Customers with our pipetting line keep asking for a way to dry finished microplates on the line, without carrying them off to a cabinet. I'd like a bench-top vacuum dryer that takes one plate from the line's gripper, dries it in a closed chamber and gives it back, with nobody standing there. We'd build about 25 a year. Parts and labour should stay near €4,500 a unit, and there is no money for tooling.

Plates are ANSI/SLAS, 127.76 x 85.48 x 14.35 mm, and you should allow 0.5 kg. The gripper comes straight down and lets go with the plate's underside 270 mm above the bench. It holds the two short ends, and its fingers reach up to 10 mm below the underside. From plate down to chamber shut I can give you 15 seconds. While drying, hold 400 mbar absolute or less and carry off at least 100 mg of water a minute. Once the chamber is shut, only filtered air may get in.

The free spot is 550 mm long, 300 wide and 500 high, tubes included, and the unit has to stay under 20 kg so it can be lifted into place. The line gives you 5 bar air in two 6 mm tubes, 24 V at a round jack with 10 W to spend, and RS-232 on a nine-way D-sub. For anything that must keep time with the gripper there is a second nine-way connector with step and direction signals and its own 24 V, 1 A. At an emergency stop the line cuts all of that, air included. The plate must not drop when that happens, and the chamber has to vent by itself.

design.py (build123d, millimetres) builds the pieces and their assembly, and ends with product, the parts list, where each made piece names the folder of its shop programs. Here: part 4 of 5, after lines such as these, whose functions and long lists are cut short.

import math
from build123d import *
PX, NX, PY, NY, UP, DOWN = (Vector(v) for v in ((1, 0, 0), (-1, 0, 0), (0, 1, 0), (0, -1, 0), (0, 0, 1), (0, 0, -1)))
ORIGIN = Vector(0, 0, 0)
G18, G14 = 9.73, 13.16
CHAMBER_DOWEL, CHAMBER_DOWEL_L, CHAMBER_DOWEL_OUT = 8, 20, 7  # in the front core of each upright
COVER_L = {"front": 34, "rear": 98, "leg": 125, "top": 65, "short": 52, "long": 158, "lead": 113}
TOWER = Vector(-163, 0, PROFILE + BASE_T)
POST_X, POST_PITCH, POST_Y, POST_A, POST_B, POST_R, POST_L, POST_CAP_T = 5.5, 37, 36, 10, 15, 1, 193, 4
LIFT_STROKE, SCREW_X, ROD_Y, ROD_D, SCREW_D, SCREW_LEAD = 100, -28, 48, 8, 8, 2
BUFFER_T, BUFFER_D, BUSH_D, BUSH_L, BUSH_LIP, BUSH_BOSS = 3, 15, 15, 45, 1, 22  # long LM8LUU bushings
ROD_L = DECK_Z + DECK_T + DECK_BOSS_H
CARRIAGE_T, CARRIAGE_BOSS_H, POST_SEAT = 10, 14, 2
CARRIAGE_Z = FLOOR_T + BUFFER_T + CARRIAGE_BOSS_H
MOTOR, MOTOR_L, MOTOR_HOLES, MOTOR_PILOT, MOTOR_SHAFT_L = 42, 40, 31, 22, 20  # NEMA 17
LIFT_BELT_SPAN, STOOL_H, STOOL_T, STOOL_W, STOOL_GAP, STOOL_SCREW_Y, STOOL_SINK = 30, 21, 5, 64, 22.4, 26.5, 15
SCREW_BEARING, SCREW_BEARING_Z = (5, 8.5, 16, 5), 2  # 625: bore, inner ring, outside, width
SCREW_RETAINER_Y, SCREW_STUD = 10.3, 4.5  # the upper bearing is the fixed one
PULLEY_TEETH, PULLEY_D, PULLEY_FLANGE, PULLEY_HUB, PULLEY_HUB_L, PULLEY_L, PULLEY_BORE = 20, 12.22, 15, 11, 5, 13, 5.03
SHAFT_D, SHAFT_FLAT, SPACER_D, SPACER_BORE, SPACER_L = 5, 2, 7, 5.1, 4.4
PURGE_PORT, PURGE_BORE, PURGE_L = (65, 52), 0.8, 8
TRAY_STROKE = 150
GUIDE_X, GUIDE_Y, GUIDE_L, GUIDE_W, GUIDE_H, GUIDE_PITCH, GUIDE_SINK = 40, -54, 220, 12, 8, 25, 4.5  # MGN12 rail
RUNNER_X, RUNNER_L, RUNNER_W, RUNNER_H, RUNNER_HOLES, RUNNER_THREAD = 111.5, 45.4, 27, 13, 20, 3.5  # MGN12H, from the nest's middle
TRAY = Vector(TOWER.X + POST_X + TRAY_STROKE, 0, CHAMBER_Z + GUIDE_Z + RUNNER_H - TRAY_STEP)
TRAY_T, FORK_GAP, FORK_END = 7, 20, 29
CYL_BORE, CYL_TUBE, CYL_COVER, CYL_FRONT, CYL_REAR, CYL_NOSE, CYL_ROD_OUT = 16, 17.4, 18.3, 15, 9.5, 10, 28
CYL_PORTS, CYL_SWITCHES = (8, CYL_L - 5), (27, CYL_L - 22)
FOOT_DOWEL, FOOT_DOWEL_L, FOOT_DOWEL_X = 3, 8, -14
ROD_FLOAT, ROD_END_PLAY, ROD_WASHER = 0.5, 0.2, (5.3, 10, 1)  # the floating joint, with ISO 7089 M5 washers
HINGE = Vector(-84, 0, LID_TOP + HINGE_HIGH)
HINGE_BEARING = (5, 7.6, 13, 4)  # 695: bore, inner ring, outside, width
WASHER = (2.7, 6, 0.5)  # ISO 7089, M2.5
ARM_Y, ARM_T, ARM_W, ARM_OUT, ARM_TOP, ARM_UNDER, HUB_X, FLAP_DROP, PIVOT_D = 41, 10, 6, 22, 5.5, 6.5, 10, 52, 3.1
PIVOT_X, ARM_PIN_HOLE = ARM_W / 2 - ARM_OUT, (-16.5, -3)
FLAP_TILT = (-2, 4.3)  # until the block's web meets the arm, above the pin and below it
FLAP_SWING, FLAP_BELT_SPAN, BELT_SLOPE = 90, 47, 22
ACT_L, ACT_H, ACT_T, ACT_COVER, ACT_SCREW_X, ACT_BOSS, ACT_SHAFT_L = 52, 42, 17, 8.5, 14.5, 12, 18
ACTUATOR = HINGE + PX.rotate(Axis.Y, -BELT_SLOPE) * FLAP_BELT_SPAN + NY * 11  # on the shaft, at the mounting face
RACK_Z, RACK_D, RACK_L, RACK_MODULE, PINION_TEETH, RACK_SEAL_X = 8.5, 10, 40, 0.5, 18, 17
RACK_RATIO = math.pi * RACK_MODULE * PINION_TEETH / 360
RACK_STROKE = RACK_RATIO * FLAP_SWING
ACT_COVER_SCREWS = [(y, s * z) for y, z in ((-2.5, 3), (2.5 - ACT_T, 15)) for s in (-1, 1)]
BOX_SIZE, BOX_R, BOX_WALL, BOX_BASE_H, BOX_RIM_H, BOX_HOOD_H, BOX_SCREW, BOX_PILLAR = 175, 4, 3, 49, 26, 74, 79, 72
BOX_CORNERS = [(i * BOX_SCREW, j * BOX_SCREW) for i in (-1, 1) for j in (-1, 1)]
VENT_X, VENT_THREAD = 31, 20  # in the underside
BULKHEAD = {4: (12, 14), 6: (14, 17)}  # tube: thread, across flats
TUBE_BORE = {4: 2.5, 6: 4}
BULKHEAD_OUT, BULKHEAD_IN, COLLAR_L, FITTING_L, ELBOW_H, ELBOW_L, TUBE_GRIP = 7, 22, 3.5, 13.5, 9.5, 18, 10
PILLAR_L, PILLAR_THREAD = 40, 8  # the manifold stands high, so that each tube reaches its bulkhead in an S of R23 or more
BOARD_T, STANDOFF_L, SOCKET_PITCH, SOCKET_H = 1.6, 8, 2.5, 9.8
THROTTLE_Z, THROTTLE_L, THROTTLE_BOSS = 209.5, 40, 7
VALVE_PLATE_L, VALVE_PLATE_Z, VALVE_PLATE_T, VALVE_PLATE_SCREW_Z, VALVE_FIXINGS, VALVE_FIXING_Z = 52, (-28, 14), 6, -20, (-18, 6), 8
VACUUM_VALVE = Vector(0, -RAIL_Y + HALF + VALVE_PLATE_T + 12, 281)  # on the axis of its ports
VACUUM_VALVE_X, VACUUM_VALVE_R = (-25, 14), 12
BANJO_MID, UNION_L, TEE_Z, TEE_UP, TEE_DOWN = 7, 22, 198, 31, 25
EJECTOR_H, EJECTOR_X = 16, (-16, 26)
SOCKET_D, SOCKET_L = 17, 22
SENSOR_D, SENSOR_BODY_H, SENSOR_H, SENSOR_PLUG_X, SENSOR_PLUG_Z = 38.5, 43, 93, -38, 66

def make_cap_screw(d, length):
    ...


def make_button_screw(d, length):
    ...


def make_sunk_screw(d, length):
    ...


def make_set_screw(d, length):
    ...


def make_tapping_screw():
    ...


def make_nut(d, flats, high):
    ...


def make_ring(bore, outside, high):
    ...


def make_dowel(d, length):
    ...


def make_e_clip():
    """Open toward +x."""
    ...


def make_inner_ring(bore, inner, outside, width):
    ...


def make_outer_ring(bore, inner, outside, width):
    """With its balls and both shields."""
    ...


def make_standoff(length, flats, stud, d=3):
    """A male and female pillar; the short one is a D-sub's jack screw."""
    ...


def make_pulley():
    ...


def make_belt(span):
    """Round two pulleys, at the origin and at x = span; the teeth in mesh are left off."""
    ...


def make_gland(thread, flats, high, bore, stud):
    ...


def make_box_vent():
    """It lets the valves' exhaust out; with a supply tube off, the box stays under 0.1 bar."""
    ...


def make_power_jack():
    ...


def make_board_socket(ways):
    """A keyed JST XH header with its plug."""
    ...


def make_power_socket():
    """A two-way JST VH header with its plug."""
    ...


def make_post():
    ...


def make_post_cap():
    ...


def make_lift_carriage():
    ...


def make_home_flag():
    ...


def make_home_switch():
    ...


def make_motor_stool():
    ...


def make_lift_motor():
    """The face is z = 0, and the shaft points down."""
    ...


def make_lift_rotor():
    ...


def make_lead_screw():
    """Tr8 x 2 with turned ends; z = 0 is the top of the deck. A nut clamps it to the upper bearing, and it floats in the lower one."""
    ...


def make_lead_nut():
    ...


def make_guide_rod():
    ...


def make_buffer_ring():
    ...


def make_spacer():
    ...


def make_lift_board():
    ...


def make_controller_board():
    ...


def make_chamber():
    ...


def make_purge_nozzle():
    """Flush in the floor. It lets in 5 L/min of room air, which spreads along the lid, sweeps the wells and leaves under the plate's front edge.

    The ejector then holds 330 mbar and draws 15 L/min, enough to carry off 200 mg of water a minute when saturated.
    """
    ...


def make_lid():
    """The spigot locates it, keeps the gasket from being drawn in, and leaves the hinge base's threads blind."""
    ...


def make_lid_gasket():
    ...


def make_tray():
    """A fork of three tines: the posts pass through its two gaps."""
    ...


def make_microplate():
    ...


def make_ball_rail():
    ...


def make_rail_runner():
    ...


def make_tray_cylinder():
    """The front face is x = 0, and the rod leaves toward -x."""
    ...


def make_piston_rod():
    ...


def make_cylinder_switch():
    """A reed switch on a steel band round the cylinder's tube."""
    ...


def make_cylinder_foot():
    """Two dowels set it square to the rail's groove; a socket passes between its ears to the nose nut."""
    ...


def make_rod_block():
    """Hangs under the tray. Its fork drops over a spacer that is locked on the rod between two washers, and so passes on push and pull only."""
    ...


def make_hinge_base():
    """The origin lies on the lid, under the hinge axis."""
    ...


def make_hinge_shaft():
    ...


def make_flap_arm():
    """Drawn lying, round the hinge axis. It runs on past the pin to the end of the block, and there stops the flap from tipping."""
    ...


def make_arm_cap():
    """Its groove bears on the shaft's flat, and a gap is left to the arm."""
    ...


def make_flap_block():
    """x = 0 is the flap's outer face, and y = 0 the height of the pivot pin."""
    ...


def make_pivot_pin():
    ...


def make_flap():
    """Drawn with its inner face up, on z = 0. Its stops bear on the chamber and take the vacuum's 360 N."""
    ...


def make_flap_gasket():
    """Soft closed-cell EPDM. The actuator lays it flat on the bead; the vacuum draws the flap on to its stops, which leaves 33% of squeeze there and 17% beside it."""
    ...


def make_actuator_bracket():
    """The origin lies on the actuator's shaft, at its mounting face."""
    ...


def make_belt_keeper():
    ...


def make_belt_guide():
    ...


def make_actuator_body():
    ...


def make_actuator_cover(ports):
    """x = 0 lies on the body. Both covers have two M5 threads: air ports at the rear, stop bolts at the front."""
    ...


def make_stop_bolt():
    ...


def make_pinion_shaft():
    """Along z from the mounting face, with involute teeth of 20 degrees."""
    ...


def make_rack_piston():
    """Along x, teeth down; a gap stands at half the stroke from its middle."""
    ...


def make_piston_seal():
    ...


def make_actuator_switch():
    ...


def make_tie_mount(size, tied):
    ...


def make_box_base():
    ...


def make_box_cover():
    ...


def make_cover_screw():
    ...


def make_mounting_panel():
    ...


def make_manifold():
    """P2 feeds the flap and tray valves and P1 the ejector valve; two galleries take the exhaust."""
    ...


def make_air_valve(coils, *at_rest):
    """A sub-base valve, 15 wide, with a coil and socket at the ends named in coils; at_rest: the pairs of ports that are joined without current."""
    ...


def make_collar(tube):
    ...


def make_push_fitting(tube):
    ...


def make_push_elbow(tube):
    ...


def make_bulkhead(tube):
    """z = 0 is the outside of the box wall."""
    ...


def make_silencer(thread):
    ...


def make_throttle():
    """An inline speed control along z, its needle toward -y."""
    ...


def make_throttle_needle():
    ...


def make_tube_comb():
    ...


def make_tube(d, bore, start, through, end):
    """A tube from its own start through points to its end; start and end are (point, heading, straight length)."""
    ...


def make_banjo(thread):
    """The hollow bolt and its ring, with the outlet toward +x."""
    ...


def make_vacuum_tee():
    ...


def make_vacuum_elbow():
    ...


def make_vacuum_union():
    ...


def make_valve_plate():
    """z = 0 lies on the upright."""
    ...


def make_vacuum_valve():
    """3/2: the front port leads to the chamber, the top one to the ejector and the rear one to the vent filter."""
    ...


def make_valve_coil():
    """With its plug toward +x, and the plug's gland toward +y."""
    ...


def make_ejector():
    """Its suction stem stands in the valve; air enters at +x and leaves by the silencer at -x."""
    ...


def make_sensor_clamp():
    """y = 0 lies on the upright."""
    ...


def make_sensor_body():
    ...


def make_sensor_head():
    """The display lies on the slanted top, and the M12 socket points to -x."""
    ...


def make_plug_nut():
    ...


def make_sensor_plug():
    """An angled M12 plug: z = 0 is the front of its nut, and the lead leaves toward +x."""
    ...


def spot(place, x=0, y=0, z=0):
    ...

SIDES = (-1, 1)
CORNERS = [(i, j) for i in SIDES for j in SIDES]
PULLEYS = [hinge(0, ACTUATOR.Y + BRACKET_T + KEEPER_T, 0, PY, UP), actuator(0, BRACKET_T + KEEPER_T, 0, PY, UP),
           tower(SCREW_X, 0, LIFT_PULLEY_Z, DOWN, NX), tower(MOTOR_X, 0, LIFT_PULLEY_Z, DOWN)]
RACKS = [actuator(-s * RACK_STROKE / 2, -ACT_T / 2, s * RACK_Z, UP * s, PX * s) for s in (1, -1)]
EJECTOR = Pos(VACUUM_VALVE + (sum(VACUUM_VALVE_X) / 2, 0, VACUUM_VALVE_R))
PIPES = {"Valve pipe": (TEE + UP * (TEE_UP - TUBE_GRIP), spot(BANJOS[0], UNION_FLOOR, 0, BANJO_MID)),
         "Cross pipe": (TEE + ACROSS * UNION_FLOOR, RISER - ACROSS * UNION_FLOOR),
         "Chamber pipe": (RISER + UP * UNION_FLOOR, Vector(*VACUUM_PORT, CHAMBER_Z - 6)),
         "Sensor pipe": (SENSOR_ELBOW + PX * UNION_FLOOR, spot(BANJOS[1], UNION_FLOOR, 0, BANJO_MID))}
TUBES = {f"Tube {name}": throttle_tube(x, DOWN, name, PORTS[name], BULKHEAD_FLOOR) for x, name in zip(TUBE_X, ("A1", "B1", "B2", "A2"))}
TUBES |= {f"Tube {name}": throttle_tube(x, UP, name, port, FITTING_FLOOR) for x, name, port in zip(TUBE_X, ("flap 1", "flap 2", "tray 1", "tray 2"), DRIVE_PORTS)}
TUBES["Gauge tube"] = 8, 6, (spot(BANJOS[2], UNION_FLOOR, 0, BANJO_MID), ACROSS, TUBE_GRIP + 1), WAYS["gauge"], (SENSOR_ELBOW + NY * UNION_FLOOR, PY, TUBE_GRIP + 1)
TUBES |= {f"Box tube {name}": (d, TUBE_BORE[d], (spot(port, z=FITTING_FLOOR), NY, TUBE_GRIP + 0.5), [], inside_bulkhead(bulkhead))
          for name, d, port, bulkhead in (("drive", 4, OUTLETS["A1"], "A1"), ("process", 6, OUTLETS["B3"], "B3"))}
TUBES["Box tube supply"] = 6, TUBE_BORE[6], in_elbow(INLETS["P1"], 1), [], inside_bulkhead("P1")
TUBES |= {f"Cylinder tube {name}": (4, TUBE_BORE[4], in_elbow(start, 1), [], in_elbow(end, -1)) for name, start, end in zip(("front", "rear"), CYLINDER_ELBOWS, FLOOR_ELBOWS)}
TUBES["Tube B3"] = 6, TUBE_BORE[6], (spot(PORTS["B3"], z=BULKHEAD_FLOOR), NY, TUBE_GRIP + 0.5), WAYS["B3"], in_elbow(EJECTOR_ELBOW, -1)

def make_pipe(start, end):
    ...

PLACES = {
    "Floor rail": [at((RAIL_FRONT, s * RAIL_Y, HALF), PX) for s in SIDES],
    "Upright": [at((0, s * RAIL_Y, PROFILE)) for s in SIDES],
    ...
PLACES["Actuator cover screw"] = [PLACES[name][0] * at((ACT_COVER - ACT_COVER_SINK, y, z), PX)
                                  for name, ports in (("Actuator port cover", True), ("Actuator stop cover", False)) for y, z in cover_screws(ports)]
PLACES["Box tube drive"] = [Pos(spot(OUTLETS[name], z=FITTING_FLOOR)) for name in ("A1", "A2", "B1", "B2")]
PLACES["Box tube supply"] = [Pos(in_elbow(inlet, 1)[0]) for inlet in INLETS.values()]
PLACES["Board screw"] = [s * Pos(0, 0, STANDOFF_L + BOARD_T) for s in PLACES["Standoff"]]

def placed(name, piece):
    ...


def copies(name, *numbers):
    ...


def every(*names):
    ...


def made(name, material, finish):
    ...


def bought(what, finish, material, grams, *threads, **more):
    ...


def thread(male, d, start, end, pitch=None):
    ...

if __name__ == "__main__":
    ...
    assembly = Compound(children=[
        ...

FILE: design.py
        *placed("Guide rod", make_guide_rod()),  # Guide rod
        *placed("Rod set screw", make_set_screw(3, 6)),  # Rod set screw
        *placed("Buffer ring", make_buffer_ring()),  # Buffer ring
        *placed("Ball bushing", make_ring(ROD_D + 0.04, BUSH_D, BUSH_L)),  # Ball bushing
        *placed("Lift carriage", make_lift_carriage()),  # Lift carriage
        *placed("Post", make_post()),  # Post
        *placed("Post cap", make_post_cap()),  # Post cap
        *placed("Post screw", make_cap_screw(4, 12)),  # Post screw
        *placed("Lead screw", make_lead_screw()),  # Lead screw
        *placed("Bearing nut", make_nut(5, 8, 2.5)),  # Bearing nut
        *placed("Lead nut", make_lead_nut()),  # Lead nut
        *placed("Nut screw", make_button_screw(3, 10)),  # Nut screw
        *placed("Screw bearing inner", make_inner_ring(*SCREW_BEARING)),  # Screw bearing inner
        *placed("Screw bearing outer", make_outer_ring(*SCREW_BEARING)),  # Screw bearing outer
        *placed("Motor stool", make_motor_stool()),  # Motor stool
        *placed("Stool screw", make_cap_screw(4, 12)),  # Stool screw
        *placed("Lift motor", make_lift_motor()),  # Lift motor
        *placed("Lift rotor", make_lift_rotor()),  # Lift rotor
        *placed("Motor screw", make_cap_screw(3, 10)),  # Motor screw
        *placed("Pulley", make_pulley()),  # Pulley
        *placed("Pulley set screw", make_set_screw(3, 3)),  # Pulley set screw
        *placed("Lift belt", make_belt(LIFT_BELT_SPAN)),  # Lift belt
        *placed("Spacer", make_spacer()),  # Spacer
        *placed("Home switch", make_home_switch()),  # Home switch
        *placed("Home switch screw", make_cap_screw(3, 8)),  # Home switch screw
        *placed("Home flag", make_home_flag()),  # Home flag
        *placed("Flag screw", make_button_screw(3, 6)),  # Flag screw
        *placed("Lift board", make_lift_board()),  # Lift board
        *placed("Chamber", make_chamber()),  # Chamber
        *placed("Chamber dowel", make_dowel(CHAMBER_DOWEL, CHAMBER_DOWEL_L)),  # Chamber dowel
        *placed("Purge nozzle", make_purge_nozzle()),  # Purge nozzle
        *placed("Lid gasket", make_lid_gasket()),  # Lid gasket
        *placed("Lid", make_lid()),  # Lid
        *placed("Lid screw", make_sunk_screw(3, 12)),  # Lid screw
        *placed("Bar screw", make_sunk_screw(3, 10)),  # Bar screw
        *placed("Ball rail", make_ball_rail()),  # Ball rail
        *placed("Ball rail screw", make_cap_screw(3, 10)),  # Ball rail screw
        *placed("Rail runner", make_rail_runner()),  # Rail runner
        *placed("Tray", make_tray()),  # Tray
        *placed("Tray screw", make_cap_screw(3, 8)),  # Tray screw
        *placed("Microplate", make_microplate()),  # Microplate
        *placed("Tray cylinder", make_tray_cylinder()),  # Tray cylinder
        *placed("Piston rod", make_piston_rod()),  # Piston rod
        *placed("Cylinder switch", make_cylinder_switch()),  # Cylinder switch
        *placed("Cylinder foot", make_cylinder_foot()),  # Cylinder foot
        *placed("Foot dowel", make_dowel(FOOT_DOWEL, FOOT_DOWEL_L)),  # Foot dowel
        *placed("Foot screw", make_cap_screw(3, 8)),  # Foot screw
        *placed("Nose nut", make_nut(CYL_NOSE, 14, 4)),  # Nose nut
        *placed("Rod block", make_rod_block()),  # Rod block
        *placed("Rod washer", make_ring(*ROD_WASHER)),  # Rod washer
        *placed("Rod nut", make_nut(5, 8, 2.5)),  # Rod nut
        *placed("Rod block screw", make_sunk_screw(3, 10)),  # Rod block screw
        *placed("Chamber gland", make_gland(8, 11, 12.5, 3, 6)),  # Chamber gland
        *placed("Elbow 4", make_push_elbow(4)),  # Elbow 4
        *placed("Large tie mount", make_tie_mount(19, tied=True)),  # Large tie mount
        *placed("Small tie mount", make_tie_mount(13, tied=False)),  # Small tie mount
        *placed("Hinge base", make_hinge_base()),  # Hinge base
        *placed("Hinge base screw", make_cap_screw(3, 10)),  # Hinge base screw
        *placed("Hinge bearing inner", make_inner_ring(*HINGE_BEARING)),  # Hinge bearing inner
        *placed("Hinge bearing outer", make_outer_ring(*HINGE_BEARING)),  # Hinge bearing outer
        *placed("Retaining washer", make_ring(*WASHER)),  # Retaining washer
        *placed("Retaining screw", make_cap_screw(2.5, 5)),  # Retaining screw
        *placed("Hinge shaft", make_hinge_shaft()),  # Hinge shaft
        *placed("Flap arm", make_flap_arm()),  # Flap arm
        *placed("Arm cap", make_arm_cap()),  # Arm cap
        *placed("Arm cap screw", make_cap_screw(3, 10)),  # Arm cap screw
        *placed("Flap block", make_flap_block()),  # Flap block
        *placed("Pivot pin", make_pivot_pin()),  # Pivot pin
        *placed("Pivot clip", make_e_clip()),  # Pivot clip
        *placed("Flap", make_flap()),  # Flap
        *placed("Flap screw", make_sunk_screw(3, 10)),  # Flap screw
        *placed("Flap gasket", make_flap_gasket()),  # Flap gasket
        *placed("Actuator bracket", make_actuator_bracket()),  # Actuator bracket
        *placed("Bracket screw", make_cap_screw(3, 10)),  # Bracket screw
        *placed("Actuator body", make_actuator_body()),  # Actuator body
        *placed("Actuator cover screw", make_cap_screw(2.5, 10)),  # Actuator cover screw
        *placed("Actuator port cover", make_actuator_cover(ports=True)),  # Actuator port cover
        *placed("Actuator stop cover", make_actuator_cover(ports=False)),  # Actuator stop cover
        *placed("Shut stop bolt", make_stop_bolt()),  # Shut stop bolt
        *placed("Open stop bolt", make_stop_bolt()),  # Open stop bolt
        *placed("Pinion shaft", make_pinion_shaft()),  # Pinion shaft
        *placed("Pinion bearing", make_ring(SHAFT_D + 0.04, 11, 3)),  # Pinion bearing
        *placed("Rack piston", make_rack_piston()),  # Rack piston
        *placed("Piston seal", make_piston_seal()),  # Piston seal
        *placed("Actuator switch", make_actuator_switch()),  # Actuator switch
        *placed("Actuator screw", make_cap_screw(4, 16)),  # Actuator screw
        *placed("Flap belt", make_belt(FLAP_BELT_SPAN)),  # Flap belt
        *placed("Belt keeper", make_belt_keeper()),  # Belt keeper
        *placed("Keeper screw", make_cap_screw(2.5, 6)),  # Keeper screw
        *placed("Belt guide", make_belt_guide()),  # Belt guide
        *placed("Belt guide screw", make_cap_screw(2.5, 14)),  # Belt guide screw
        *placed("Box base", make_box_base()),  # Box base
        *placed("Box screw", make_cap_screw(4, 10)),  # Box screw
        *placed("Box cover", make_box_cover()),  # Box cover
        *placed("Cover screw", make_cover_screw()),  # Cover screw
        *placed("Mounting panel", make_mounting_panel()),  # Mounting panel
        *placed("Panel screw", make_tapping_screw()),  # Panel screw
        *placed("Manifold", make_manifold()),  # Manifold
        *placed("Manifold pillar", make_standoff(PILLAR_L, 7, PILLAR_THREAD, 4)),  # Manifold pillar
        *placed("Manifold screw", make_button_screw(4, 10)),  # Manifold screw
        *placed("Drive valve", make_air_valve(SIDES)),  # Drive valve
        *placed("Ejector valve", make_air_valve([1], ("B", "EB"))),  # Ejector valve
        *placed("Air valve screw", make_cap_screw(3, 25)),  # Air valve screw
        *placed("Silencer", make_silencer(5)),  # Silencer
        *placed("Elbow 6", make_push_elbow(6)),  # Elbow 6
        *placed("Fitting 4", make_push_fitting(4)),  # Fitting 4
        *placed("Fitting collar 4", make_collar(4)),  # Fitting collar 4
        *placed("Fitting 6", make_push_fitting(6)),  # Fitting 6
        *placed("Fitting collar 6", make_collar(6)),  # Fitting collar 6
        *placed("Bulkhead 4", make_bulkhead(4)),  # Bulkhead 4
        *placed("Bulkhead collar 4", make_collar(4)),  # Bulkhead collar 4
        *placed("Bulkhead nut 4", make_nut(*BULKHEAD[4], 4)),  # Bulkhead nut 4
        *placed("Bulkhead 6", make_bulkhead(6)),  # Bulkhead 6
        *placed("Bulkhead collar 6", make_collar(6)),  # Bulkhead collar 6
        *placed("Bulkhead nut 6", make_nut(*BULKHEAD[6], 4)),  # Bulkhead nut 6
        *placed("Metal gland", make_gland(12, 14, 19, 5.2, 7)),  # Metal gland
        *placed("Metal gland nut", make_nut(12, 15, 3)),  # Metal gland nut
        *placed("Large gland", make_gland(20, 24, 24, 9, 9)),  # Large gland
        *placed("Large gland nut", make_nut(20, 26, 5)),  # Large gland nut
        *placed("Box vent", make_box_vent()),  # Box vent
        *placed("Box vent nut", make_nut(VENT_THREAD, 26, 5)),  # Box vent nut
        *placed("Power jack", make_power_jack()),  # Power jack
        *placed("Power jack nut", make_nut(8, 10, 2)),  # Power jack nut
        *placed("Controller board", make_controller_board()),  # Controller board
        *placed("Standoff", make_standoff(STANDOFF_L, 5.5, 5)),  # Standoff
        *placed("Board screw", make_cap_screw(3, 6)),  # Board screw
        *placed("Socket 2 way", make_board_socket(2)),  # Socket 2 way
        *placed("Socket 3 way", make_board_socket(3)),  # Socket 3 way
        *placed("Socket 4 way", make_board_socket(4)),  # Socket 4 way
        *placed("Socket 6 way", make_board_socket(6)),  # Socket 6 way
        *placed("Power socket", make_power_socket()),  # Power socket
        *placed("Tube comb", make_tube_comb()),  # Tube comb
        *placed("Comb screw", make_cap_screw(3, 10)),  # Comb screw
        *placed("Throttle", make_throttle()),  # Throttle
        *placed("Throttle needle", make_throttle_needle()),  # Throttle needle
        *placed("Throttle nut", make_nut(4, 8, 3)),  # Throttle nut
        *placed("Tube A1", make_tube(*TUBES["Tube A1"])),  # Tube A1
        *placed("Tube B1", make_tube(*TUBES["Tube B1"])),  # Tube B1
        *placed("Tube B2", make_tube(*TUBES["Tube B2"])),  # Tube B2
        *placed("Tube A2", make_tube(*TUBES["Tube A2"])),  # Tube A2
        *placed("Tube flap 1", make_tube(*TUBES["Tube flap 1"])),  # Tube flap 1
        *placed("Tube flap 2", make_tube(*TUBES["Tube flap 2"])),  # Tube flap 2
        *placed("Tube tray 1", make_tube(*TUBES["Tube tray 1"])),  # Tube tray 1
        *placed("Tube tray 2", make_tube(*TUBES["Tube tray 2"])),  # Tube tray 2
        *placed("Tube B3", make_tube(*TUBES["Tube B3"])),  # Tube B3
        *placed("Box tube drive", make_tube(*TUBES["Box tube drive"])),  # Box tube drive
        *placed("Box tube process", make_tube(*TUBES["Box tube process"])),  # Box tube process
        *placed("Box tube supply", make_tube(*TUBES["Box tube supply"])),  # Box tube supply
        *placed("Cylinder tube front", make_tube(*TUBES["Cylinder tube front"])),  # Cylinder tube front
        *placed("Cylinder tube rear", make_tube(*TUBES["Cylinder tube rear"])),  # Cylinder tube rear
        *placed("Gauge tube", make_tube(*TUBES["Gauge tube"])),  # Gauge tube
        *placed("Valve pipe", make_pipe(*PIPES["Valve pipe"])),  # Valve pipe
        *placed("Cross pipe", make_pipe(*PIPES["Cross pipe"])),  # Cross pipe
        *placed("Chamber pipe", make_pipe(*PIPES["Chamber pipe"])),  # Chamber pipe
        *placed("Sensor pipe", make_pipe(*PIPES["Sensor pipe"])),  # Sensor pipe
        *placed("Valve plate", make_valve_plate()),  # Valve plate
        *placed("Valve plate screw", make_sunk_screw(4, 12)),  # Valve plate screw
        *placed("Vacuum valve", make_vacuum_valve()),  # Vacuum valve
        *placed("Valve coil", make_valve_coil()),  # Valve coil
        *placed("Vent filter", make_silencer(G18)),  # Vent filter
        *placed("Ejector", make_ejector()),  # Ejector
        *placed("Large banjo", make_banjo(G14)),  # Large banjo
        *placed("Small banjo", make_banjo(G18)),  # Small banjo
        *placed("Vacuum tee", make_vacuum_tee()),  # Vacuum tee
        *placed("Vacuum elbow", make_vacuum_elbow()),  # Vacuum elbow
        *placed("Vacuum union", make_vacuum_union()),  # Vacuum union
        *placed("Sensor clamp", make_sensor_clamp()),  # Sensor clamp
        *placed("Clamp fixing screw", make_cap_screw(4, 16)),  # Clamp fixing screw
        *placed("Clamp screw", make_cap_screw(3, 20)),  # Clamp screw
        *placed("Sensor socket", make_ring(G14, SOCKET_D, SOCKET_L)),  # Sensor socket
        *placed("Sensor body", make_sensor_body()),  # Sensor body
        *placed("Sensor head", make_sensor_head()),  # Sensor head
        *placed("Sensor plug", make_sensor_plug()),  # Sensor plug
        *placed("Plug nut", make_plug_nut()),  # Plug nut
    ])

    ALUMINIUM, STEEL, BRASS = "aluminium 6061-T6", "mild steel S235", "brass C360"
    CLEAR, GREY, WHITE, BOX_GREY = "anodised aluminium", "#a0a5b0 anodised aluminium", "#fbfbf8 paint", "#e2e3e2 plastic"
    SATIN, HIGH_TENSILE = "#b4b3b6 anodised aluminium", "blackened steel"  # black screws are of class 12.9, bright ones A2-70
    BLACK, RUBBER, ZINC, NICKEL, BRIGHT = "black plastic", "black rubber", "zinc steel", "nickel", "stainless steel"
    ROTARY = "low-speed rack and pinion rotary air actuator, size 10, 0.3 N m at 5 bar, with two 24 V reed switches"
    AIR_CYLINDER = "double-acting air cylinder 16 x 150 with magnet, rubber buffers and two 24 V reed switches"
    STEPPER = "stepper motor NEMA 17 (17HS4401), 24 V drive, 1.7 A, 1.5 ohm, 2.8 mH, 0.4 N m"
    SCREW_SET = "lead screw Tr8 x 2 with turned ends and flanged nut"
    THROTTLE = "inline speed control valve for 4 mm tube"
    SOLENOID = "3/2 solenoid valve for vacuum, 24 V 5 W, with plug"
    PRESSURE_SWITCH = "electronic pressure switch Ceraphant PTC31B, G1/4, 24 V 1.4 W"
    COVER_THREADS = [thread(False, 5, (0, -ACT_T / 2, s * RACK_Z), (ACT_COVER, -ACT_T / 2, s * RACK_Z)) for s in SIDES]
    BODY_THREADS = [thread(False, 2.5, (s * ACT_L / 2, y, z), (s * (ACT_L / 2 - 6), y, z)) for s in SIDES for y, z in ACT_COVER_SCREWS]
    VALVE_FRONT, VALVE_REAR, VALVE_TOP = PX * VACUUM_VALVE_X[0], PX * VACUUM_VALVE_X[1], EJECTOR.position - VACUUM_VALVE
    VALVE_THREADS = [thread(False, G14, VALVE_FRONT, VALVE_FRONT + PX * 9), thread(False, G18, VALVE_REAR, VALVE_REAR + NX * 7), thread(False, G18, VALVE_TOP, VALVE_TOP + DOWN * 7),
                     *(thread(False, 4, (x, -VACUUM_VALVE_R, VALVE_FIXING_Z), (x, 7.5 - VACUUM_VALVE_R, VALVE_FIXING_Z)) for x in VALVE_FIXINGS)]
    STRIPS = {"Front rail strip": ("Floor rail", 1, 2), "Rear rail strip": ("Floor rail", 1, 2), "Leg strip": ("Upright", 1, 2, 1, 2, 2),
              "Top strip": ("Upright", 1), "Short strip": ("Upright", 1), "Long strip": ("Upright", 2), "Lead strip": ("Upright", 2)}
    LOW_TUBES, HIGH_TUBES = every(*list(TUBES)[:4]), every(*list(TUBES)[4:8])
    BOX_TUBES, CYLINDER_TUBES = every("Box tube drive", "Box tube supply", "Box tube process"), every("Cylinder tube front", "Cylinder tube rear")
    CONTROLLER_HEADERS = copies("Socket 2 way") + ["Socket 3 way-1", "Socket 4 way-1", "Power socket-1"]
    LIFT_HEADERS = ["Socket 3 way-2", "Socket 4 way-2", "Socket 6 way-1"]
    PLATE_LIFT = PLACES["Post cap"][0].position.Z + POST_CAP_T + LIFT_STROKE - PLACES["Microplate"][0].position.Z

    def strip(length):
        return bought(f"cover strip for slot 8, cut to {length}", "#f2f2f0 plastic", "PVC", round(0.016 * length, 1), flexible=True)

    def hose(line, d=4, grams=2):
        return bought(f"polyurethane tube {d} x {TUBE_BORE[d]}, cut for line {line}", "clear", "TPU", grams)

    def pipe(line):
        return bought(f"PTFE tube 8 x 6, cut for the {line}", "#d5d8e6 plastic", "PTFE", 4)

    product = {
        "name": "Vacuum dryer for microplates",
        "yearly": 25,
        "pieces": {
            **made("Floor rail", "aluminium 6063-T6", CLEAR),
            **made("Upright", "aluminium 6063-T6", SATIN),
            "End cap": bought("profile end cap 30 x 30", BLACK, "PA6", 3),
            "Gusset": bought("die-cast profile gusset 30 x 30", CLEAR, "aluminium A380", 20),

            "Gusset cap": bought("cap for profile gusset 30 x 30", BLACK, "PA6", 2),
            "Anchor angle": bought("die-cast anchor angle 30 x 30", CLEAR, "aluminium A380", 20),
            "Gusset screw": {"bought": "ISO4762 M6x12", "finish": BRIGHT},
            "Slot nut M6": bought("sliding nut M6 for slot 8", ZINC, STEEL, 5, thread(False, 6, -0.6, -7.2)),
            "Slot nut M4": bought("sliding nut M4 for slot 8", ZINC, STEEL, 5, thread(False, 4, -0.6, -7.2)),
            "Slot nut M3": bought("sliding nut M3 for slot 8", ZINC, STEEL, 5, thread(False, 3, -0.6, -7.2)),
            "Front rail strip": strip(COVER_L["front"]),
            "Rear rail strip": strip(COVER_L["rear"]),
            "Leg strip": strip(COVER_L["leg"]),
            "Top strip": strip(COVER_L["top"]),
            "Short strip": strip(COVER_L["short"]),
            "Long strip": strip(COVER_L["long"]),
            "Lead strip": strip(COVER_L["lead"]),
            **made("Base plate", ALUMINIUM, SATIN),
            "Base screw": {"bought": "ISO4762 M4x10", "finish": BRIGHT},
            **made("Back plate", ALUMINIUM, CLEAR),
            "Back screw": {"bought": "ISO10642 M6x16", "finish": BRIGHT},
            **made("Tower floor", STEEL, ZINC),
            "Tower dowel": {"bought": "ISO2338 4x16"},
            "Floor screw": {"bought": "ISO4762 M4x16", "finish": BRIGHT},
            **made("Tower deck", ALUMINIUM, CLEAR),
            **made("Tower side", ALUMINIUM, WHITE),
            "Side screw": {"bought": "ISO4762 M3x10", "finish": BRIGHT},
            **made("Front cover", "steel DC01", WHITE),
            **made("Rear cover", "steel DC01", WHITE),
            "Tower cover screw": {"bought": "ISO7380 M3x6", "finish": BRIGHT},
            "Dsub blank": bought("D-sub blanking plate, shell size E", NICKEL, STEEL, 3),
            "Blank screw": {"bought": "ISO4762 M3x6", "finish": BRIGHT},
            "Blank nut": {"bought": "ISO4032 M3"},
            "Dsub plug": bought("D-sub connector DE-9 male, solder cups, 5 A", "brass", STEEL, 7),
            "Dsub socket": bought("D-sub connector DE-9 female, solder cups, 5 A", NICKEL, STEEL, 7),
            "Jack screw": bought("D-sub jack screw M3", NICKEL, BRASS, 1, thread(True, 3, 0, -7)),
            "Jack screw nut": {"bought": "ISO4032 M3"},
            "Guide rod": bought(f"hardened and ground shaft 8 h6 x {ROD_L}", "chrome", "hardened shaft steel", 67),
            "Rod set screw": {"bought": "ISO4026 M3x6", "finish": BRIGHT},
            **made("Buffer ring", "rubber NBR", RUBBER),
            "Ball bushing": bought("linear ball bushing LM8LUU", BRIGHT, "bearing steel 100Cr6", 31),
            **made("Lift carriage", ALUMINIUM, CLEAR),
            **made("Post", "aluminium 6063-T6", CLEAR),
            **made("Post cap", "rubber NBR", RUBBER),
            "Post screw": {"bought": "ISO4762 M4x12", "finish": HIGH_TENSILE},
            "Lead screw": bought(SCREW_SET, BRIGHT, "stainless steel 304", 47, thread(True, 5, SCREW_STUD, -1.5)),
            "Bearing nut": {"bought": "ISO4035 M5"},
            "Lead nut": bought(SCREW_SET, "brass", "phosphor bronze", 6),
            "Nut screw": {"bought": "ISO7380 M3x10", "finish": BRIGHT},
            "Screw bearing inner": {"bought": "BEARING 625"},
            "Screw bearing outer": {"bought": "BEARING 625"},
            **made("Motor stool", ALUMINIUM, CLEAR),
            "Stool screw": {"bought": "ISO4762 M4x12", "finish": BRIGHT},
            "Lift motor": bought(STEPPER, "black paint", STEEL, 225, *(thread(False, 3, (i * MOTOR_HOLES / 2, j * MOTOR_HOLES / 2, 0), (i * MOTOR_HOLES / 2, j * MOTOR_HOLES / 2, 5)) for i, j in CORNERS)),
            "Lift rotor": bought(STEPPER, BRIGHT, STEEL, 65),
            "Motor screw": {"bought": "ISO4762 M3x10", "finish": BRIGHT},
            "Pulley": bought(f"timing pulley 2GT, 20 teeth, bore 5, {PULLEY_L} long", CLEAR, ALUMINIUM, 4, thread(False, 3, (SHAFT_D / 2, 0, PULLEY_HUB_L / 2), (PULLEY_HUB / 2, 0, PULLEY_HUB_L / 2))),
            "Pulley set screw": {"bought": "ISO4026 M3x3", "finish": BRIGHT},
            "Lift belt": bought("timing belt 100-2GT-6", RUBBER, "rubber CR", 1),
            **made("Spacer", "stainless steel 303", BRIGHT),
            "Home switch": bought("slotted optical switch with leads OPB840W, 5 V 20 mA", BLACK, "PC", 1),
            "Home switch screw": {"bought": "ISO4762 M3x8", "finish": BRIGHT},
            **made("Home flag", "steel DC01", ZINC),
            "Flag screw": {"bought": "ISO7380 M3x6", "finish": BRIGHT},
            **made("Lift board", "FR4", "green plastic"),
            **made("Chamber", ALUMINIUM, GREY),
            "Chamber dowel": {"bought": "ISO2338 8x20"},
            "Purge nozzle": bought("orifice plug R1/8, 0.8 mm, with sintered filter", BRIGHT, "stainless steel 303", 4, thread(True, G18, 0, -PURGE_L)),
            **made("Lid gasket", "rubber EPDM", RUBBER),
            **made("Lid", ALUMINIUM, GREY),
            "Lid screw": {"bought": "ISO10642 M3x12", "finish": BRIGHT},
            "Bar screw": {"bought": "ISO10642 M3x10", "finish": BRIGHT},
            "Ball rail": bought("miniature profile rail MGN12 x 220", BRIGHT, "stainless steel 420", 143),
            "Ball rail screw": {"bought": "ISO4762 M3x10", "finish": BRIGHT},
            "Rail runner": bought("linear guide ball carriage MGN12H", BRIGHT, "stainless steel 420", 54, *(thread(False, 3, (i * RUNNER_HOLES / 2, j * RUNNER_HOLES / 2, RUNNER_H), (i * RUNNER_HOLES / 2, j * RUNNER_HOLES / 2, RUNNER_H - RUNNER_THREAD)) for i, j in CORNERS)),
            **made("Tray", "aluminium 7075-T6", CLEAR),
            "Tray screw": {"bought": "ISO4762 M3x8", "finish": BRIGHT},
            "Microplate": bought("microplate to be dried, 96 wells, ANSI/SLAS", "white plastic", "PS", 60),
            "Tray cylinder": bought(AIR_CYLINDER, BRIGHT, "stainless steel 304", 95, thread(True, CYL_NOSE, ORIGIN, NX * 8, 1), *(thread(False, 5, (x, CYL_COVER / 2, 0), (x, CYL_COVER / 2 - 4.5, 0)) for x in CYL_PORTS)),
            "Piston rod": bought(AIR_CYLINDER, "chrome", "stainless steel 304", 40, thread(True, 5, NX * CYL_ROD_OUT, NX * (CYL_ROD_OUT - 16))),
            "Cylinder switch": bought(AIR_CYLINDER, BLACK, "PA6", 2),
            **made("Cylinder foot", ALUMINIUM, CLEAR),
            "Foot dowel": {"bought": "ISO2338 3x8"},
            "Foot screw": {"bought": "ISO4762 M3x8", "finish": BRIGHT},
            "Nose nut": bought("cylinder mounting nut M10 x 1", ZINC, STEEL, 3, thread(False, CYL_NOSE, 0, 4, 1)),
            **made("Rod block", ALUMINIUM, CLEAR),
            "Rod washer": {"bought": "ISO7089 M5", "finish": BRIGHT},
            "Rod nut": {"bought": "ISO4035 M5"},
            "Rod block screw": {"bought": "ISO10642 M3x10", "finish": BRIGHT},
            "Chamber gland": bought("sealed cable gland M8", NICKEL, BRASS, 8, thread(True, 8, 0, -6)),
            "Elbow 4": bought("push-in swivel elbow M5 for 4 mm tube", "white plastic", BRASS, 4, thread(True, 5, 0, -3.5)),
            "Large tie mount": bought("adhesive cable tie mount 19 x 19 with tie", "white plastic", "PA6", 1),
            "Small tie mount": bought("adhesive cable tie mount 13 x 13", "white plastic", "PA6", 0.5),
            **made("Hinge base", ALUMINIUM, SATIN),
            "Hinge base screw": {"bought": "ISO4762 M3x10", "finish": BRIGHT},
            "Hinge bearing inner": {"bought": "BEARING 695"},
            "Hinge bearing outer": {"bought": "BEARING 695"},
            "Retaining washer": {"bought": "ISO7089 M2.5", "finish": BRIGHT},
            "Retaining screw": {"bought": "ISO4762 M2.5x5", "finish": BRIGHT},
            **made("Hinge shaft", "stainless steel 303", BRIGHT),
            **made("Flap arm", ALUMINIUM, SATIN),
            **made("Arm cap", ALUMINIUM, CLEAR),
            "Arm cap screw": {"bought": "ISO4762 M3x10", "finish": BRIGHT},
            **made("Flap block", "acetal (POM)", "white plastic"),
            "Pivot pin": bought("headed hinge pin 3 x 24 with a groove for an E-clip", BRIGHT, "stainless steel 303", 1.5),
            "Pivot clip": {"bought": "DIN6799 2.3", "finish": BRIGHT},
            **made("Flap", ALUMINIUM, GREY),
            "Flap screw": {"bought": "ISO10642 M3x10", "finish": BRIGHT},
            **made("Flap gasket", "foam", RUBBER),
            **made("Actuator bracket", ALUMINIUM, CLEAR),
            "Bracket screw": {"bought": "ISO4762 M3x10", "finish": BRIGHT},
            "Actuator body": bought(ROTARY, "#f0f3fa paint", "aluminium 6063-T6", 62, *BODY_THREADS),
            "Actuator cover screw": bought(ROTARY, BRIGHT, "stainless steel 304", 0.6, thread(True, 2.5, 0, -10)),
            "Actuator port cover": bought(ROTARY, CLEAR, "aluminium A380", 15, *COVER_THREADS),
            "Actuator stop cover": bought(ROTARY, CLEAR, "aluminium A380", 15, *COVER_THREADS),
            "Shut stop bolt": bought(ROTARY, ZINC, STEEL, 4, thread(True, 5, 0, -ACT_COVER)),
            "Open stop bolt": bought(ROTARY, ZINC, STEEL, 4, thread(True, 5, 0, -ACT_COVER)),
            "Pinion shaft": bought(ROTARY, BRIGHT, "stainless steel 420", 8),
            "Pinion bearing": bought(ROTARY, BRIGHT, "bearing steel 100Cr6", 1.2),
            "Rack piston": bought(ROTARY, BRIGHT, "stainless steel 420", 20),
            "Piston seal": bought(ROTARY, RUBBER, "rubber NBR", 0.1),
            "Actuator switch": bought(ROTARY, "light grey plastic", "PA6", 2),
            "Actuator screw": {"bought": "ISO4762 M4x16", "finish": BRIGHT},
            "Flap belt": bought("timing belt 134-2GT-6", "#4a3428 plastic", "rubber CR", 1),
            **made("Belt keeper", "stainless steel 304", BRIGHT),
            "Keeper screw": {"bought": "ISO4762 M2.5x6", "finish": BRIGHT},
            **made("Belt guide", "stainless steel 303", BRIGHT),
            "Belt guide screw": {"bought": "ISO4762 M2.5x14", "finish": BRIGHT},
            "Box base": bought("polycarbonate enclosure base 175 x 175 x 50, supplied with cut-outs", BOX_GREY, "PC", 260, *(thread(False, 8, (x, y, BOX_BASE_H), (x, y, BOX_BASE_H - 18), 2) for x, y in BOX_CORNERS)),
            "Box screw": {"bought": "ISO4762 M4x10", "finish": BRIGHT},
            "Box cover": bought("polycarbonate enclosure cover 175 x 175 x 100", BOX_GREY, "PC", 350),
            "Cover screw": bought("enclosure cover screw 8 x 34", "grey plastic", "PA6", 2, thread(True, 8, -18, -34, 2)),
            **made("Mounting panel", "galvanised steel DX51D", ZINC),
            "Panel screw": {"bought": "TAPPING 2.9x9.5"},
            **made("Manifold", ALUMINIUM, CLEAR),
            "Manifold pillar": bought("hexagon pillar M4 x 40, male and female", NICKEL, BRASS, 14, thread(True, 4, 0, -PILLAR_THREAD), thread(False, 4, PILLAR_L, PILLAR_L - PILLAR_THREAD)),
            "Manifold screw": {"bought": "ISO7380 M4x10", "finish": BRIGHT},
            "Drive valve": bought("5/3 solenoid valve for sub-base, 15 mm, closed centre, two coils 24 V 0.35 W, with gasket", "light grey plastic", "aluminium A380", 85),
            "Ejector valve": bought("3/2 solenoid valve for sub-base, 15 mm, normally closed, 24 V 0.35 W, with gasket", "light grey plastic", "aluminium A380", 60),
            "Air valve screw": {"bought": "ISO4762 M3x25", "finish": BRIGHT},
            "Silencer": bought("sintered silencer M5", "brass", "sintered bronze", 3, thread(True, 5, 0, -4)),
            "Elbow 6": bought("push-in swivel elbow M5 for 6 mm tube", NICKEL, BRASS, 6, thread(True, 5, 0, -3.5)),
            "Fitting 4": bought("push-in fitting M5 for 4 mm tube", "brass", BRASS, 3, thread(True, 5, 0, -3.5)),
            "Fitting collar 4": bought("push-in fitting M5 for 4 mm tube", "light grey plastic", "acetal (POM)", 0.2),
            "Fitting 6": bought("push-in fitting M5 for 6 mm tube", "brass", BRASS, 5, thread(True, 5, 0, -3.5)),
            "Fitting collar 6": bought("push-in fitting M5 for 6 mm tube", "light grey plastic", "acetal (POM)", 0.2),
            "Bulkhead 4": bought("push-in bulkhead union for 4 mm tube", "brass", BRASS, 20, thread(True, 12, -BOX_WALL, BULKHEAD_OUT, 1)),
            "Bulkhead collar 4": bought("push-in bulkhead union for 4 mm tube", "white plastic", "acetal (POM)", 0.2),
            "Bulkhead nut 4": bought("bulkhead nut M12 x 1", ZINC, STEEL, 1.7, thread(False, 12, 0, 4, 1)),
            "Bulkhead 6": bought("push-in bulkhead union for 6 mm tube", "brass", BRASS, 26, thread(True, 14, -BOX_WALL, BULKHEAD_OUT, 1)),
            "Bulkhead collar 6": bought("push-in bulkhead union for 6 mm tube", "white plastic", "acetal (POM)", 0.2),
            "Bulkhead nut 6": bought("bulkhead nut M14 x 1", ZINC, STEEL, 2.9, thread(False, 14, 0, 4, 1)),
            "Metal gland": bought("brass cable gland M12 x 1.5", NICKEL, BRASS, 14, thread(True, 12, 0, -7, 1.5)),
            "Metal gland nut": bought("gland lock nut M12 x 1.5", NICKEL, BRASS, 2, thread(False, 12, 0, 3, 1.5)),
            "Large gland": bought("cable gland M20 x 1.5 with insert for four leads", BOX_GREY, "PA6", 10, thread(True, 20, 0, -9, 1.5)),
            "Large gland nut": bought("gland lock nut M20 x 1.5", BOX_GREY, "PA6", 2, thread(False, 20, 0, 5, 1.5)),
            "Box vent": bought("enclosure vent M20 x 1.5 with grille", BOX_GREY, "PA6", 3, thread(True, VENT_THREAD, 0, -9, 1.5)),
            "Box vent nut": bought("gland lock nut M20 x 1.5", BOX_GREY, "PA6", 2, thread(False, VENT_THREAD, 0, 5, 1.5)),
            "Power jack": {"bought": "JACK 5.5x2.1", "finish": NICKEL},
            "Power jack nut": bought("panel nut M8 x 1", NICKEL, BRASS, 0.6, thread(False, 8, 0, 2, 1)),
            **made("Controller board", "FR4", "green plastic"),
            "Standoff": bought("hexagon pillar M3 x 8, male and female", NICKEL, BRASS, 2, thread(True, 3, 0, -5), thread(False, 3, STANDOFF_L, 1.5)),
            "Board screw": {"bought": "ISO4762 M3x6", "finish": BRIGHT},
            "Socket 2 way": bought("JST XH connector, 2 ways, 3 A, header and plug", "white plastic", "PA6", 0.5),
            "Socket 3 way": bought("JST XH connector, 3 ways, 3 A, header and plug", "white plastic", "PA6", 0.75),
            "Socket 4 way": bought("JST XH connector, 4 ways, 3 A, header and plug", "white plastic", "PA6", 1),
            "Socket 6 way": bought("JST XH connector, 6 ways, 3 A, header and plug", "white plastic", "PA6", 1.5),
            "Power socket": bought("JST VH connector, 2 ways, 10 A, header and plug", "white plastic", "PA6", 1.5),
            "Tube comb": bought("tube holder clip for ten 4 mm tubes", BLACK, "PP", 3),
            "Comb screw": {"bought": "ISO4762 M3x10", "finish": BRIGHT},
            "Throttle": bought(THROTTLE, "white plastic", "PBT-GF30", 4, thread(False, 4, NY * THROTTLE_BOSS, NY * 3, 0.5)),
            "Throttle needle": bought(THROTTLE, "blackened steel", BRASS, 2.4, thread(True, 4, 6, -3.5, 0.5)),
            "Throttle nut": bought(THROTTLE, BRIGHT, BRASS, 1, thread(False, 4, 0, 3, 0.5)),
            "Tube A1": hose("A1"),
            "Tube B1": hose("B1"),
            "Tube B2": hose("B2"),
            "Tube A2": hose("A2"),
            "Tube flap 1": hose("flap 1"),
            "Tube flap 2": hose("flap 2"),
            "Tube tray 1": hose("tray 1"),
            "Tube tray 2": hose("tray 2"),
            "Tube B3": hose("B3", 6, 9),
            "Box tube drive": hose("A1, A2, B1 or B2 in the box", grams=1),
            "Box tube process": hose("B3 in the box", 6),
            "Box tube supply": hose("P1 or P2 in the box", 6),
            "Cylinder tube front": hose("tray 1 in the chamber", grams=0.5),
            "Cylinder tube rear": hose("tray 2 in the chamber", grams=1),
            "Gauge tube": pipe("gauge line"),
            "Valve pipe": pipe("valve line"),
            "Cross pipe": pipe("cross line"),
            "Chamber pipe": pipe("chamber line"),
            "Sensor pipe": pipe("sensor line"),
            **made("Valve plate", ALUMINIUM, CLEAR),
            "Valve plate screw": {"bought": "ISO10642 M4x12", "finish": BRIGHT},
            "Vacuum valve": bought(SOLENOID, BRIGHT, "stainless steel 304", 170, *VALVE_THREADS),
            "Valve coil": bought(SOLENOID, BLACK, "PA6", 160),
            "Vent filter": bought("sintered vent filter G1/8", BRIGHT, "sintered stainless steel", 7, thread(True, G18, 0, -4)),
            "Ejector": bought("vacuum ejector, 1 mm nozzle, with silencer", CLEAR, ALUMINIUM, 35, thread(True, G18, 0, -6), thread(False, 5, (EJECTOR_X[1], 0, EJECTOR_H), (EJECTOR_X[1] - 5, 0, EJECTOR_H))),
            "Large banjo": bought("push-on banjo fitting G1/4 for 8 mm tube", NICKEL, BRASS, 48, thread(True, G14, 0, -7)),
            "Small banjo": bought("push-on banjo fitting G1/8 for 8 mm tube", NICKEL, BRASS, 32, thread(True, G18, 0, -7)),
            "Vacuum tee": bought("push-on tee for 8 mm tube, G1/8 female on the run", NICKEL, BRASS, 42, thread(False, G18, -TEE_DOWN, 9 - TEE_DOWN)),
            "Vacuum elbow": bought("push-on elbow for 8 mm tube", NICKEL, BRASS, 24),
            "Vacuum union": bought("push-on fitting G1/8 for 8 mm tube", NICKEL, BRASS, 15, thread(True, G18, 0, -7)),
            **made("Sensor clamp", ALUMINIUM, CLEAR),
            "Clamp fixing screw": {"bought": "ISO4762 M4x16", "finish": BRIGHT},
            "Clamp screw": {"bought": "ISO4762 M3x20", "finish": BRIGHT},
            "Sensor socket": bought("pipe socket G1/4", NICKEL, BRASS, 18, thread(False, G14, 0, SOCKET_L)),
            "Sensor body": bought(PRESSURE_SWITCH, BRIGHT, "stainless steel 316", 230, thread(True, G14, 0, -10)),
            "Sensor head": bought(PRESSURE_SWITCH, "#2b3038 plastic", "PBT-GF30", 70, thread(True, 12, (SENSOR_PLUG_X + 2, 0, SENSOR_PLUG_Z), (SENSOR_PLUG_X - 8, 0, SENSOR_PLUG_Z), 1)),
            "Sensor plug": bought("angled M12 connector, 4 ways", BLACK, "PA6", 18),
            "Plug nut": bought("angled M12 connector, 4 ways", NICKEL, BRASS, 9, thread(False, 12, 0, 8, 1)),
        },
        "bodies": {
            "frame": ["Floor rail-1"],
            "flap": every("Hinge shaft", "Hinge bearing inner", "Flap arm", "Arm cap", "Arm cap screw") + ["Spacer-1", "Spacer-2", "Pulley-1", "Pulley set screw-1"],
            "flap plate": every("Flap", "Flap block", "Flap screw", "Flap gasket", "Pivot pin", "Pivot clip"),
            "pinion": ["Pinion shaft-1", "Pulley-2", "Pulley set screw-2"],
            "upper rack": ["Rack piston-1", "Piston seal-1", "Piston seal-2"],
            "lower rack": ["Rack piston-2", "Piston seal-3", "Piston seal-4"],
            "tray": every("Tray", "Tray screw", "Rail runner", "Rod block", "Rod block screw", "Rod washer", "Rod nut", "Piston rod") + ["Spacer-3"],
            "microplate": ["Microplate-1"],
            "lift": every("Lift carriage", "Post", "Post cap", "Post screw", "Ball bushing", "Lead nut", "Nut screw", "Home flag", "Flag screw"),
            "lead screw": every("Lead screw", "Screw bearing inner", "Bearing nut") + ["Pulley-3", "Pulley set screw-3"],
            "lift rotor": ["Lift rotor-1", "Pulley-4", "Pulley set screw-4"],
        },
        # Set screws, the nuts on piston rod and lead screw, and the screws of tray, lift carriage, flap and arm caps go in with medium thread locker.
        "joins": [
            *([cap, rail, "press"] for cap, rail in zip(copies("End cap"), copies("Floor rail", 1, 2, 1, 2))),
            *([cover, profile, "snap"] for name, profiles in STRIPS.items() for cover, profile in zip(copies(name), copies(*profiles))),
            ["Gusset cap-1", "Gusset-1", "press"],  # its two fingers have crush ribs
            *([ring, plate, "glue"] for ring, plate in zip(copies("Buffer ring"), 2 * ["Tower floor-1"] + 2 * ["Tower deck-1"])),
            *([bushing, "Lift carriage-1", "glue"] for bushing in copies("Ball bushing")),  # retaining compound, cured on the rods so that they run in line
            *([cap, post, "glue"] for cap, post in zip(copies("Post cap"), copies("Post"))),
            ["Screw bearing outer-1", "Tower floor-1", "press"], ["Screw bearing outer-2", "Tower deck-1", "press"],
            *([dowel, host, "press"] for name, hosts in (("Tower dowel", copies("Base plate", 1, 1)), ("Chamber dowel", copies("Upright")), ("Foot dowel", copies("Chamber", 1, 1)))
              for dowel, host in zip(copies(name), hosts)),
            *([clip, pin, "snap"] for clip, pin in zip(copies("Pivot clip"), copies("Pivot pin"))),
            *([ring, "Hinge base-1", "press"] for ring in copies("Hinge bearing outer")),
            ["Flap gasket-1", "Flap-1", "glue"], ["Large tie mount-1", "Lid-1", "glue"], ["Small tie mount-1", "Lid-1", "glue"],
            *([socket, "Controller board-1", "solder"] for socket in CONTROLLER_HEADERS),
            *([socket, "Lift board-1", "solder"] for socket in LIFT_HEADERS),
            # Tubes are pushed in, and held by toothed collets or, in the vacuum line, by union nuts
            *([tube, throttle, "press"] for tubes in (LOW_TUBES, HIGH_TUBES) for tube, throttle in zip(tubes, copies("Throttle"))),
            *([tube, fitting, "press"] for tube, fitting in zip(LOW_TUBES + HIGH_TUBES, copies("Bulkhead 4", 1, 3, 4, 2) + copies("Fitting 4", 1, 2, 3, 4))),
            *([tube, fitting, "press"] for tubes, fittings in ((BOX_TUBES, every("Bulkhead 4", "Bulkhead 6")), (BOX_TUBES, copies("Fitting 4", 5, 6, 7, 8) + copies("Elbow 6", 1, 2) + ["Fitting 6-1"]),
                                                               (2 * CYLINDER_TUBES, copies("Elbow 4")), (2 * ["Tube B3-1"], ["Bulkhead 6-3", "Elbow 6-3"]))
              for tube, fitting in zip(tubes, fittings)),
            *([tube, fitting, "press"] for tube, *ends in (("Valve pipe-1", "Large banjo-1", "Vacuum tee-1"), ("Cross pipe-1", "Vacuum tee-1", "Vacuum elbow-1"),
                                                           ("Chamber pipe-1", "Vacuum elbow-1", "Vacuum union-1"), ("Sensor pipe-1", "Vacuum elbow-2", "Large banjo-2"),
                                                           ("Gauge tube-1", "Small banjo-1", "Vacuum elbow-2")) for fitting in ends),
            ["Sensor clamp-1", "Sensor socket-1", "clamp"],
        ],
        # The host reads the end switches and interlocks the axes: the tray moves with the flap open, and the flap with the tray in and the posts low.
        "joints": [
            {"name": "flap", "type": "hinge", "on": "frame", "moves": "flap", "at": HINGE, "axis": PY, "range": [0, FLAP_SWING]},
            # The plate hangs loose on its pins, so that it lands flat; once it is off its seat, its weight tips it on to the arms' ends.
            {"name": "flap tilt", "type": "hinge", "on": "flap", "moves": "flap plate", "at": HINGE + (PIVOT_X, 0, -FLAP_DROP), "axis": PY, "range": FLAP_TILT, "holds_by": "load",
             "after": {"flap": FLAP_SWING}},
            {"name": "pinion", "type": "hinge", "on": "frame", "moves": "pinion", "at": ACTUATOR, "axis": PY},
            {"name": "upper rack", "type": "slide", "on": "frame", "moves": "upper rack", "at": RACKS[0].position, "axis": PX, "range": [0, RACK_STROKE]},
            {"name": "lower rack", "type": "slide", "on": "frame", "moves": "lower rack", "at": RACKS[1].position, "axis": NX, "range": [0, RACK_STROKE]},
            {"name": "tray", "type": "slide", "on": "frame", "moves": "tray", "at": spot(PLACES["Rail runner"][0], z=GUIDE_H), "axis": NX, "range": [0, TRAY_STROKE],
             "after": {"flap": FLAP_SWING}},
            # The plate is the work, and no part of the dryer. It lies loose in the nest, and rides down on the posts once the tray has gone in
            {"name": "microplate", "type": "slide", "on": "tray", "moves": "microplate", "at": TRAY, "axis": UP, "range": [0, PLATE_LIFT], "lifts_off": True,
             "after": {"flap": FLAP_SWING, "tray": TRAY_STROKE}},
            {"name": "lift", "type": "slide", "on": "frame", "moves": "lift", "at": TOWER + (SCREW_X, 0, CARRIAGE_Z), "axis": UP, "range": [0, LIFT_STROKE]},
            {"name": "lead screw", "type": "hinge", "on": "frame", "moves": "lead screw", "at": PULLEYS[2].position, "axis": UP},
            {"name": "lift rotor", "type": "hinge", "on": "frame", "moves": "lift rotor", "at": PULLEYS[3].position, "axis": UP},
        ],
        "stops": [
            {"joint": "flap", "at": 0, "between": ["Rack piston-1", "Shut stop bolt-1"]},
            {"joint": "flap", "at": FLAP_SWING, "between": ["Rack piston-2", "Open stop bolt-1"]},
            *({"joint": "flap tilt", "at": end, "between": ["Flap block-1", "Flap arm-1"]} for end in FLAP_TILT),
            {"joint": "tray", "at": 0, "between": ["Piston rod-1", "Tray cylinder-1"]},
            {"joint": "tray", "at": TRAY_STROKE, "between": ["Piston rod-1", "Tray cylinder-1"]},
            {"joint": "lift", "at": 0, "between": ["Ball bushing-1", "Buffer ring-1"]},
            {"joint": "lift", "at": LIFT_STROKE, "between": ["Ball bushing-1", "Buffer ring-3"]},
        ],
        "couples": [
            {"follows": "pinion", "drive": "flap", "between": ["Pulley-2", "Pulley-1"], "belt": "Flap belt-1"},
            {"follows": "upper rack", "drive": "pinion", "ratio": RACK_RATIO, "between": ["Rack piston-1", "Pinion shaft-1"]},
            {"follows": "lower rack", "drive": "pinion", "ratio": RACK_RATIO, "between": ["Rack piston-2", "Pinion shaft-1"]},
            {"follows": "lead screw", "drive": "lift", "ratio": -360 / SCREW_LEAD, "between": ["Lead screw-1", "Lead nut-1"], "unit": True},
            {"follows": "lift rotor", "drive": "lead screw", "between": ["Pulley-4", "Pulley-3"], "belt": "Lift belt-1"},
        ],
        "followers": [{"joint": "microplate", "between": ["Microplate-1", "Post cap-1"], "toward": -1}],
        "drives": [
            {"joint": "flap", "by": ["Actuator body-1", "Pinion shaft-1"], "rated": 0.3, "peak": 0.42, "speed": 60},  # throttled to keep under the 0.25 mJ that its stops bear
            {"joint": "tray", "by": ["Tray cylinder-1", "Piston rod-1"], "rated": 90, "peak": 125, "speed": 150},
            {"joint": "lift", "by": ["Lift motor-1", "Lift rotor-1"], "rated": 50, "peak": 120, "speed": 30},
        ],
        "tools": [{"on": "Tray-1", "at": TRAY + UP * TRAY_T, "payload_kg": 0.5},
                  {"on": "Post cap-1", "at": TOWER + (POST_X, 0, CARRIAGE_Z + CARRIAGE_T - POST_SEAT + POST_L + POST_CAP_T), "payload_kg": 0.5}],
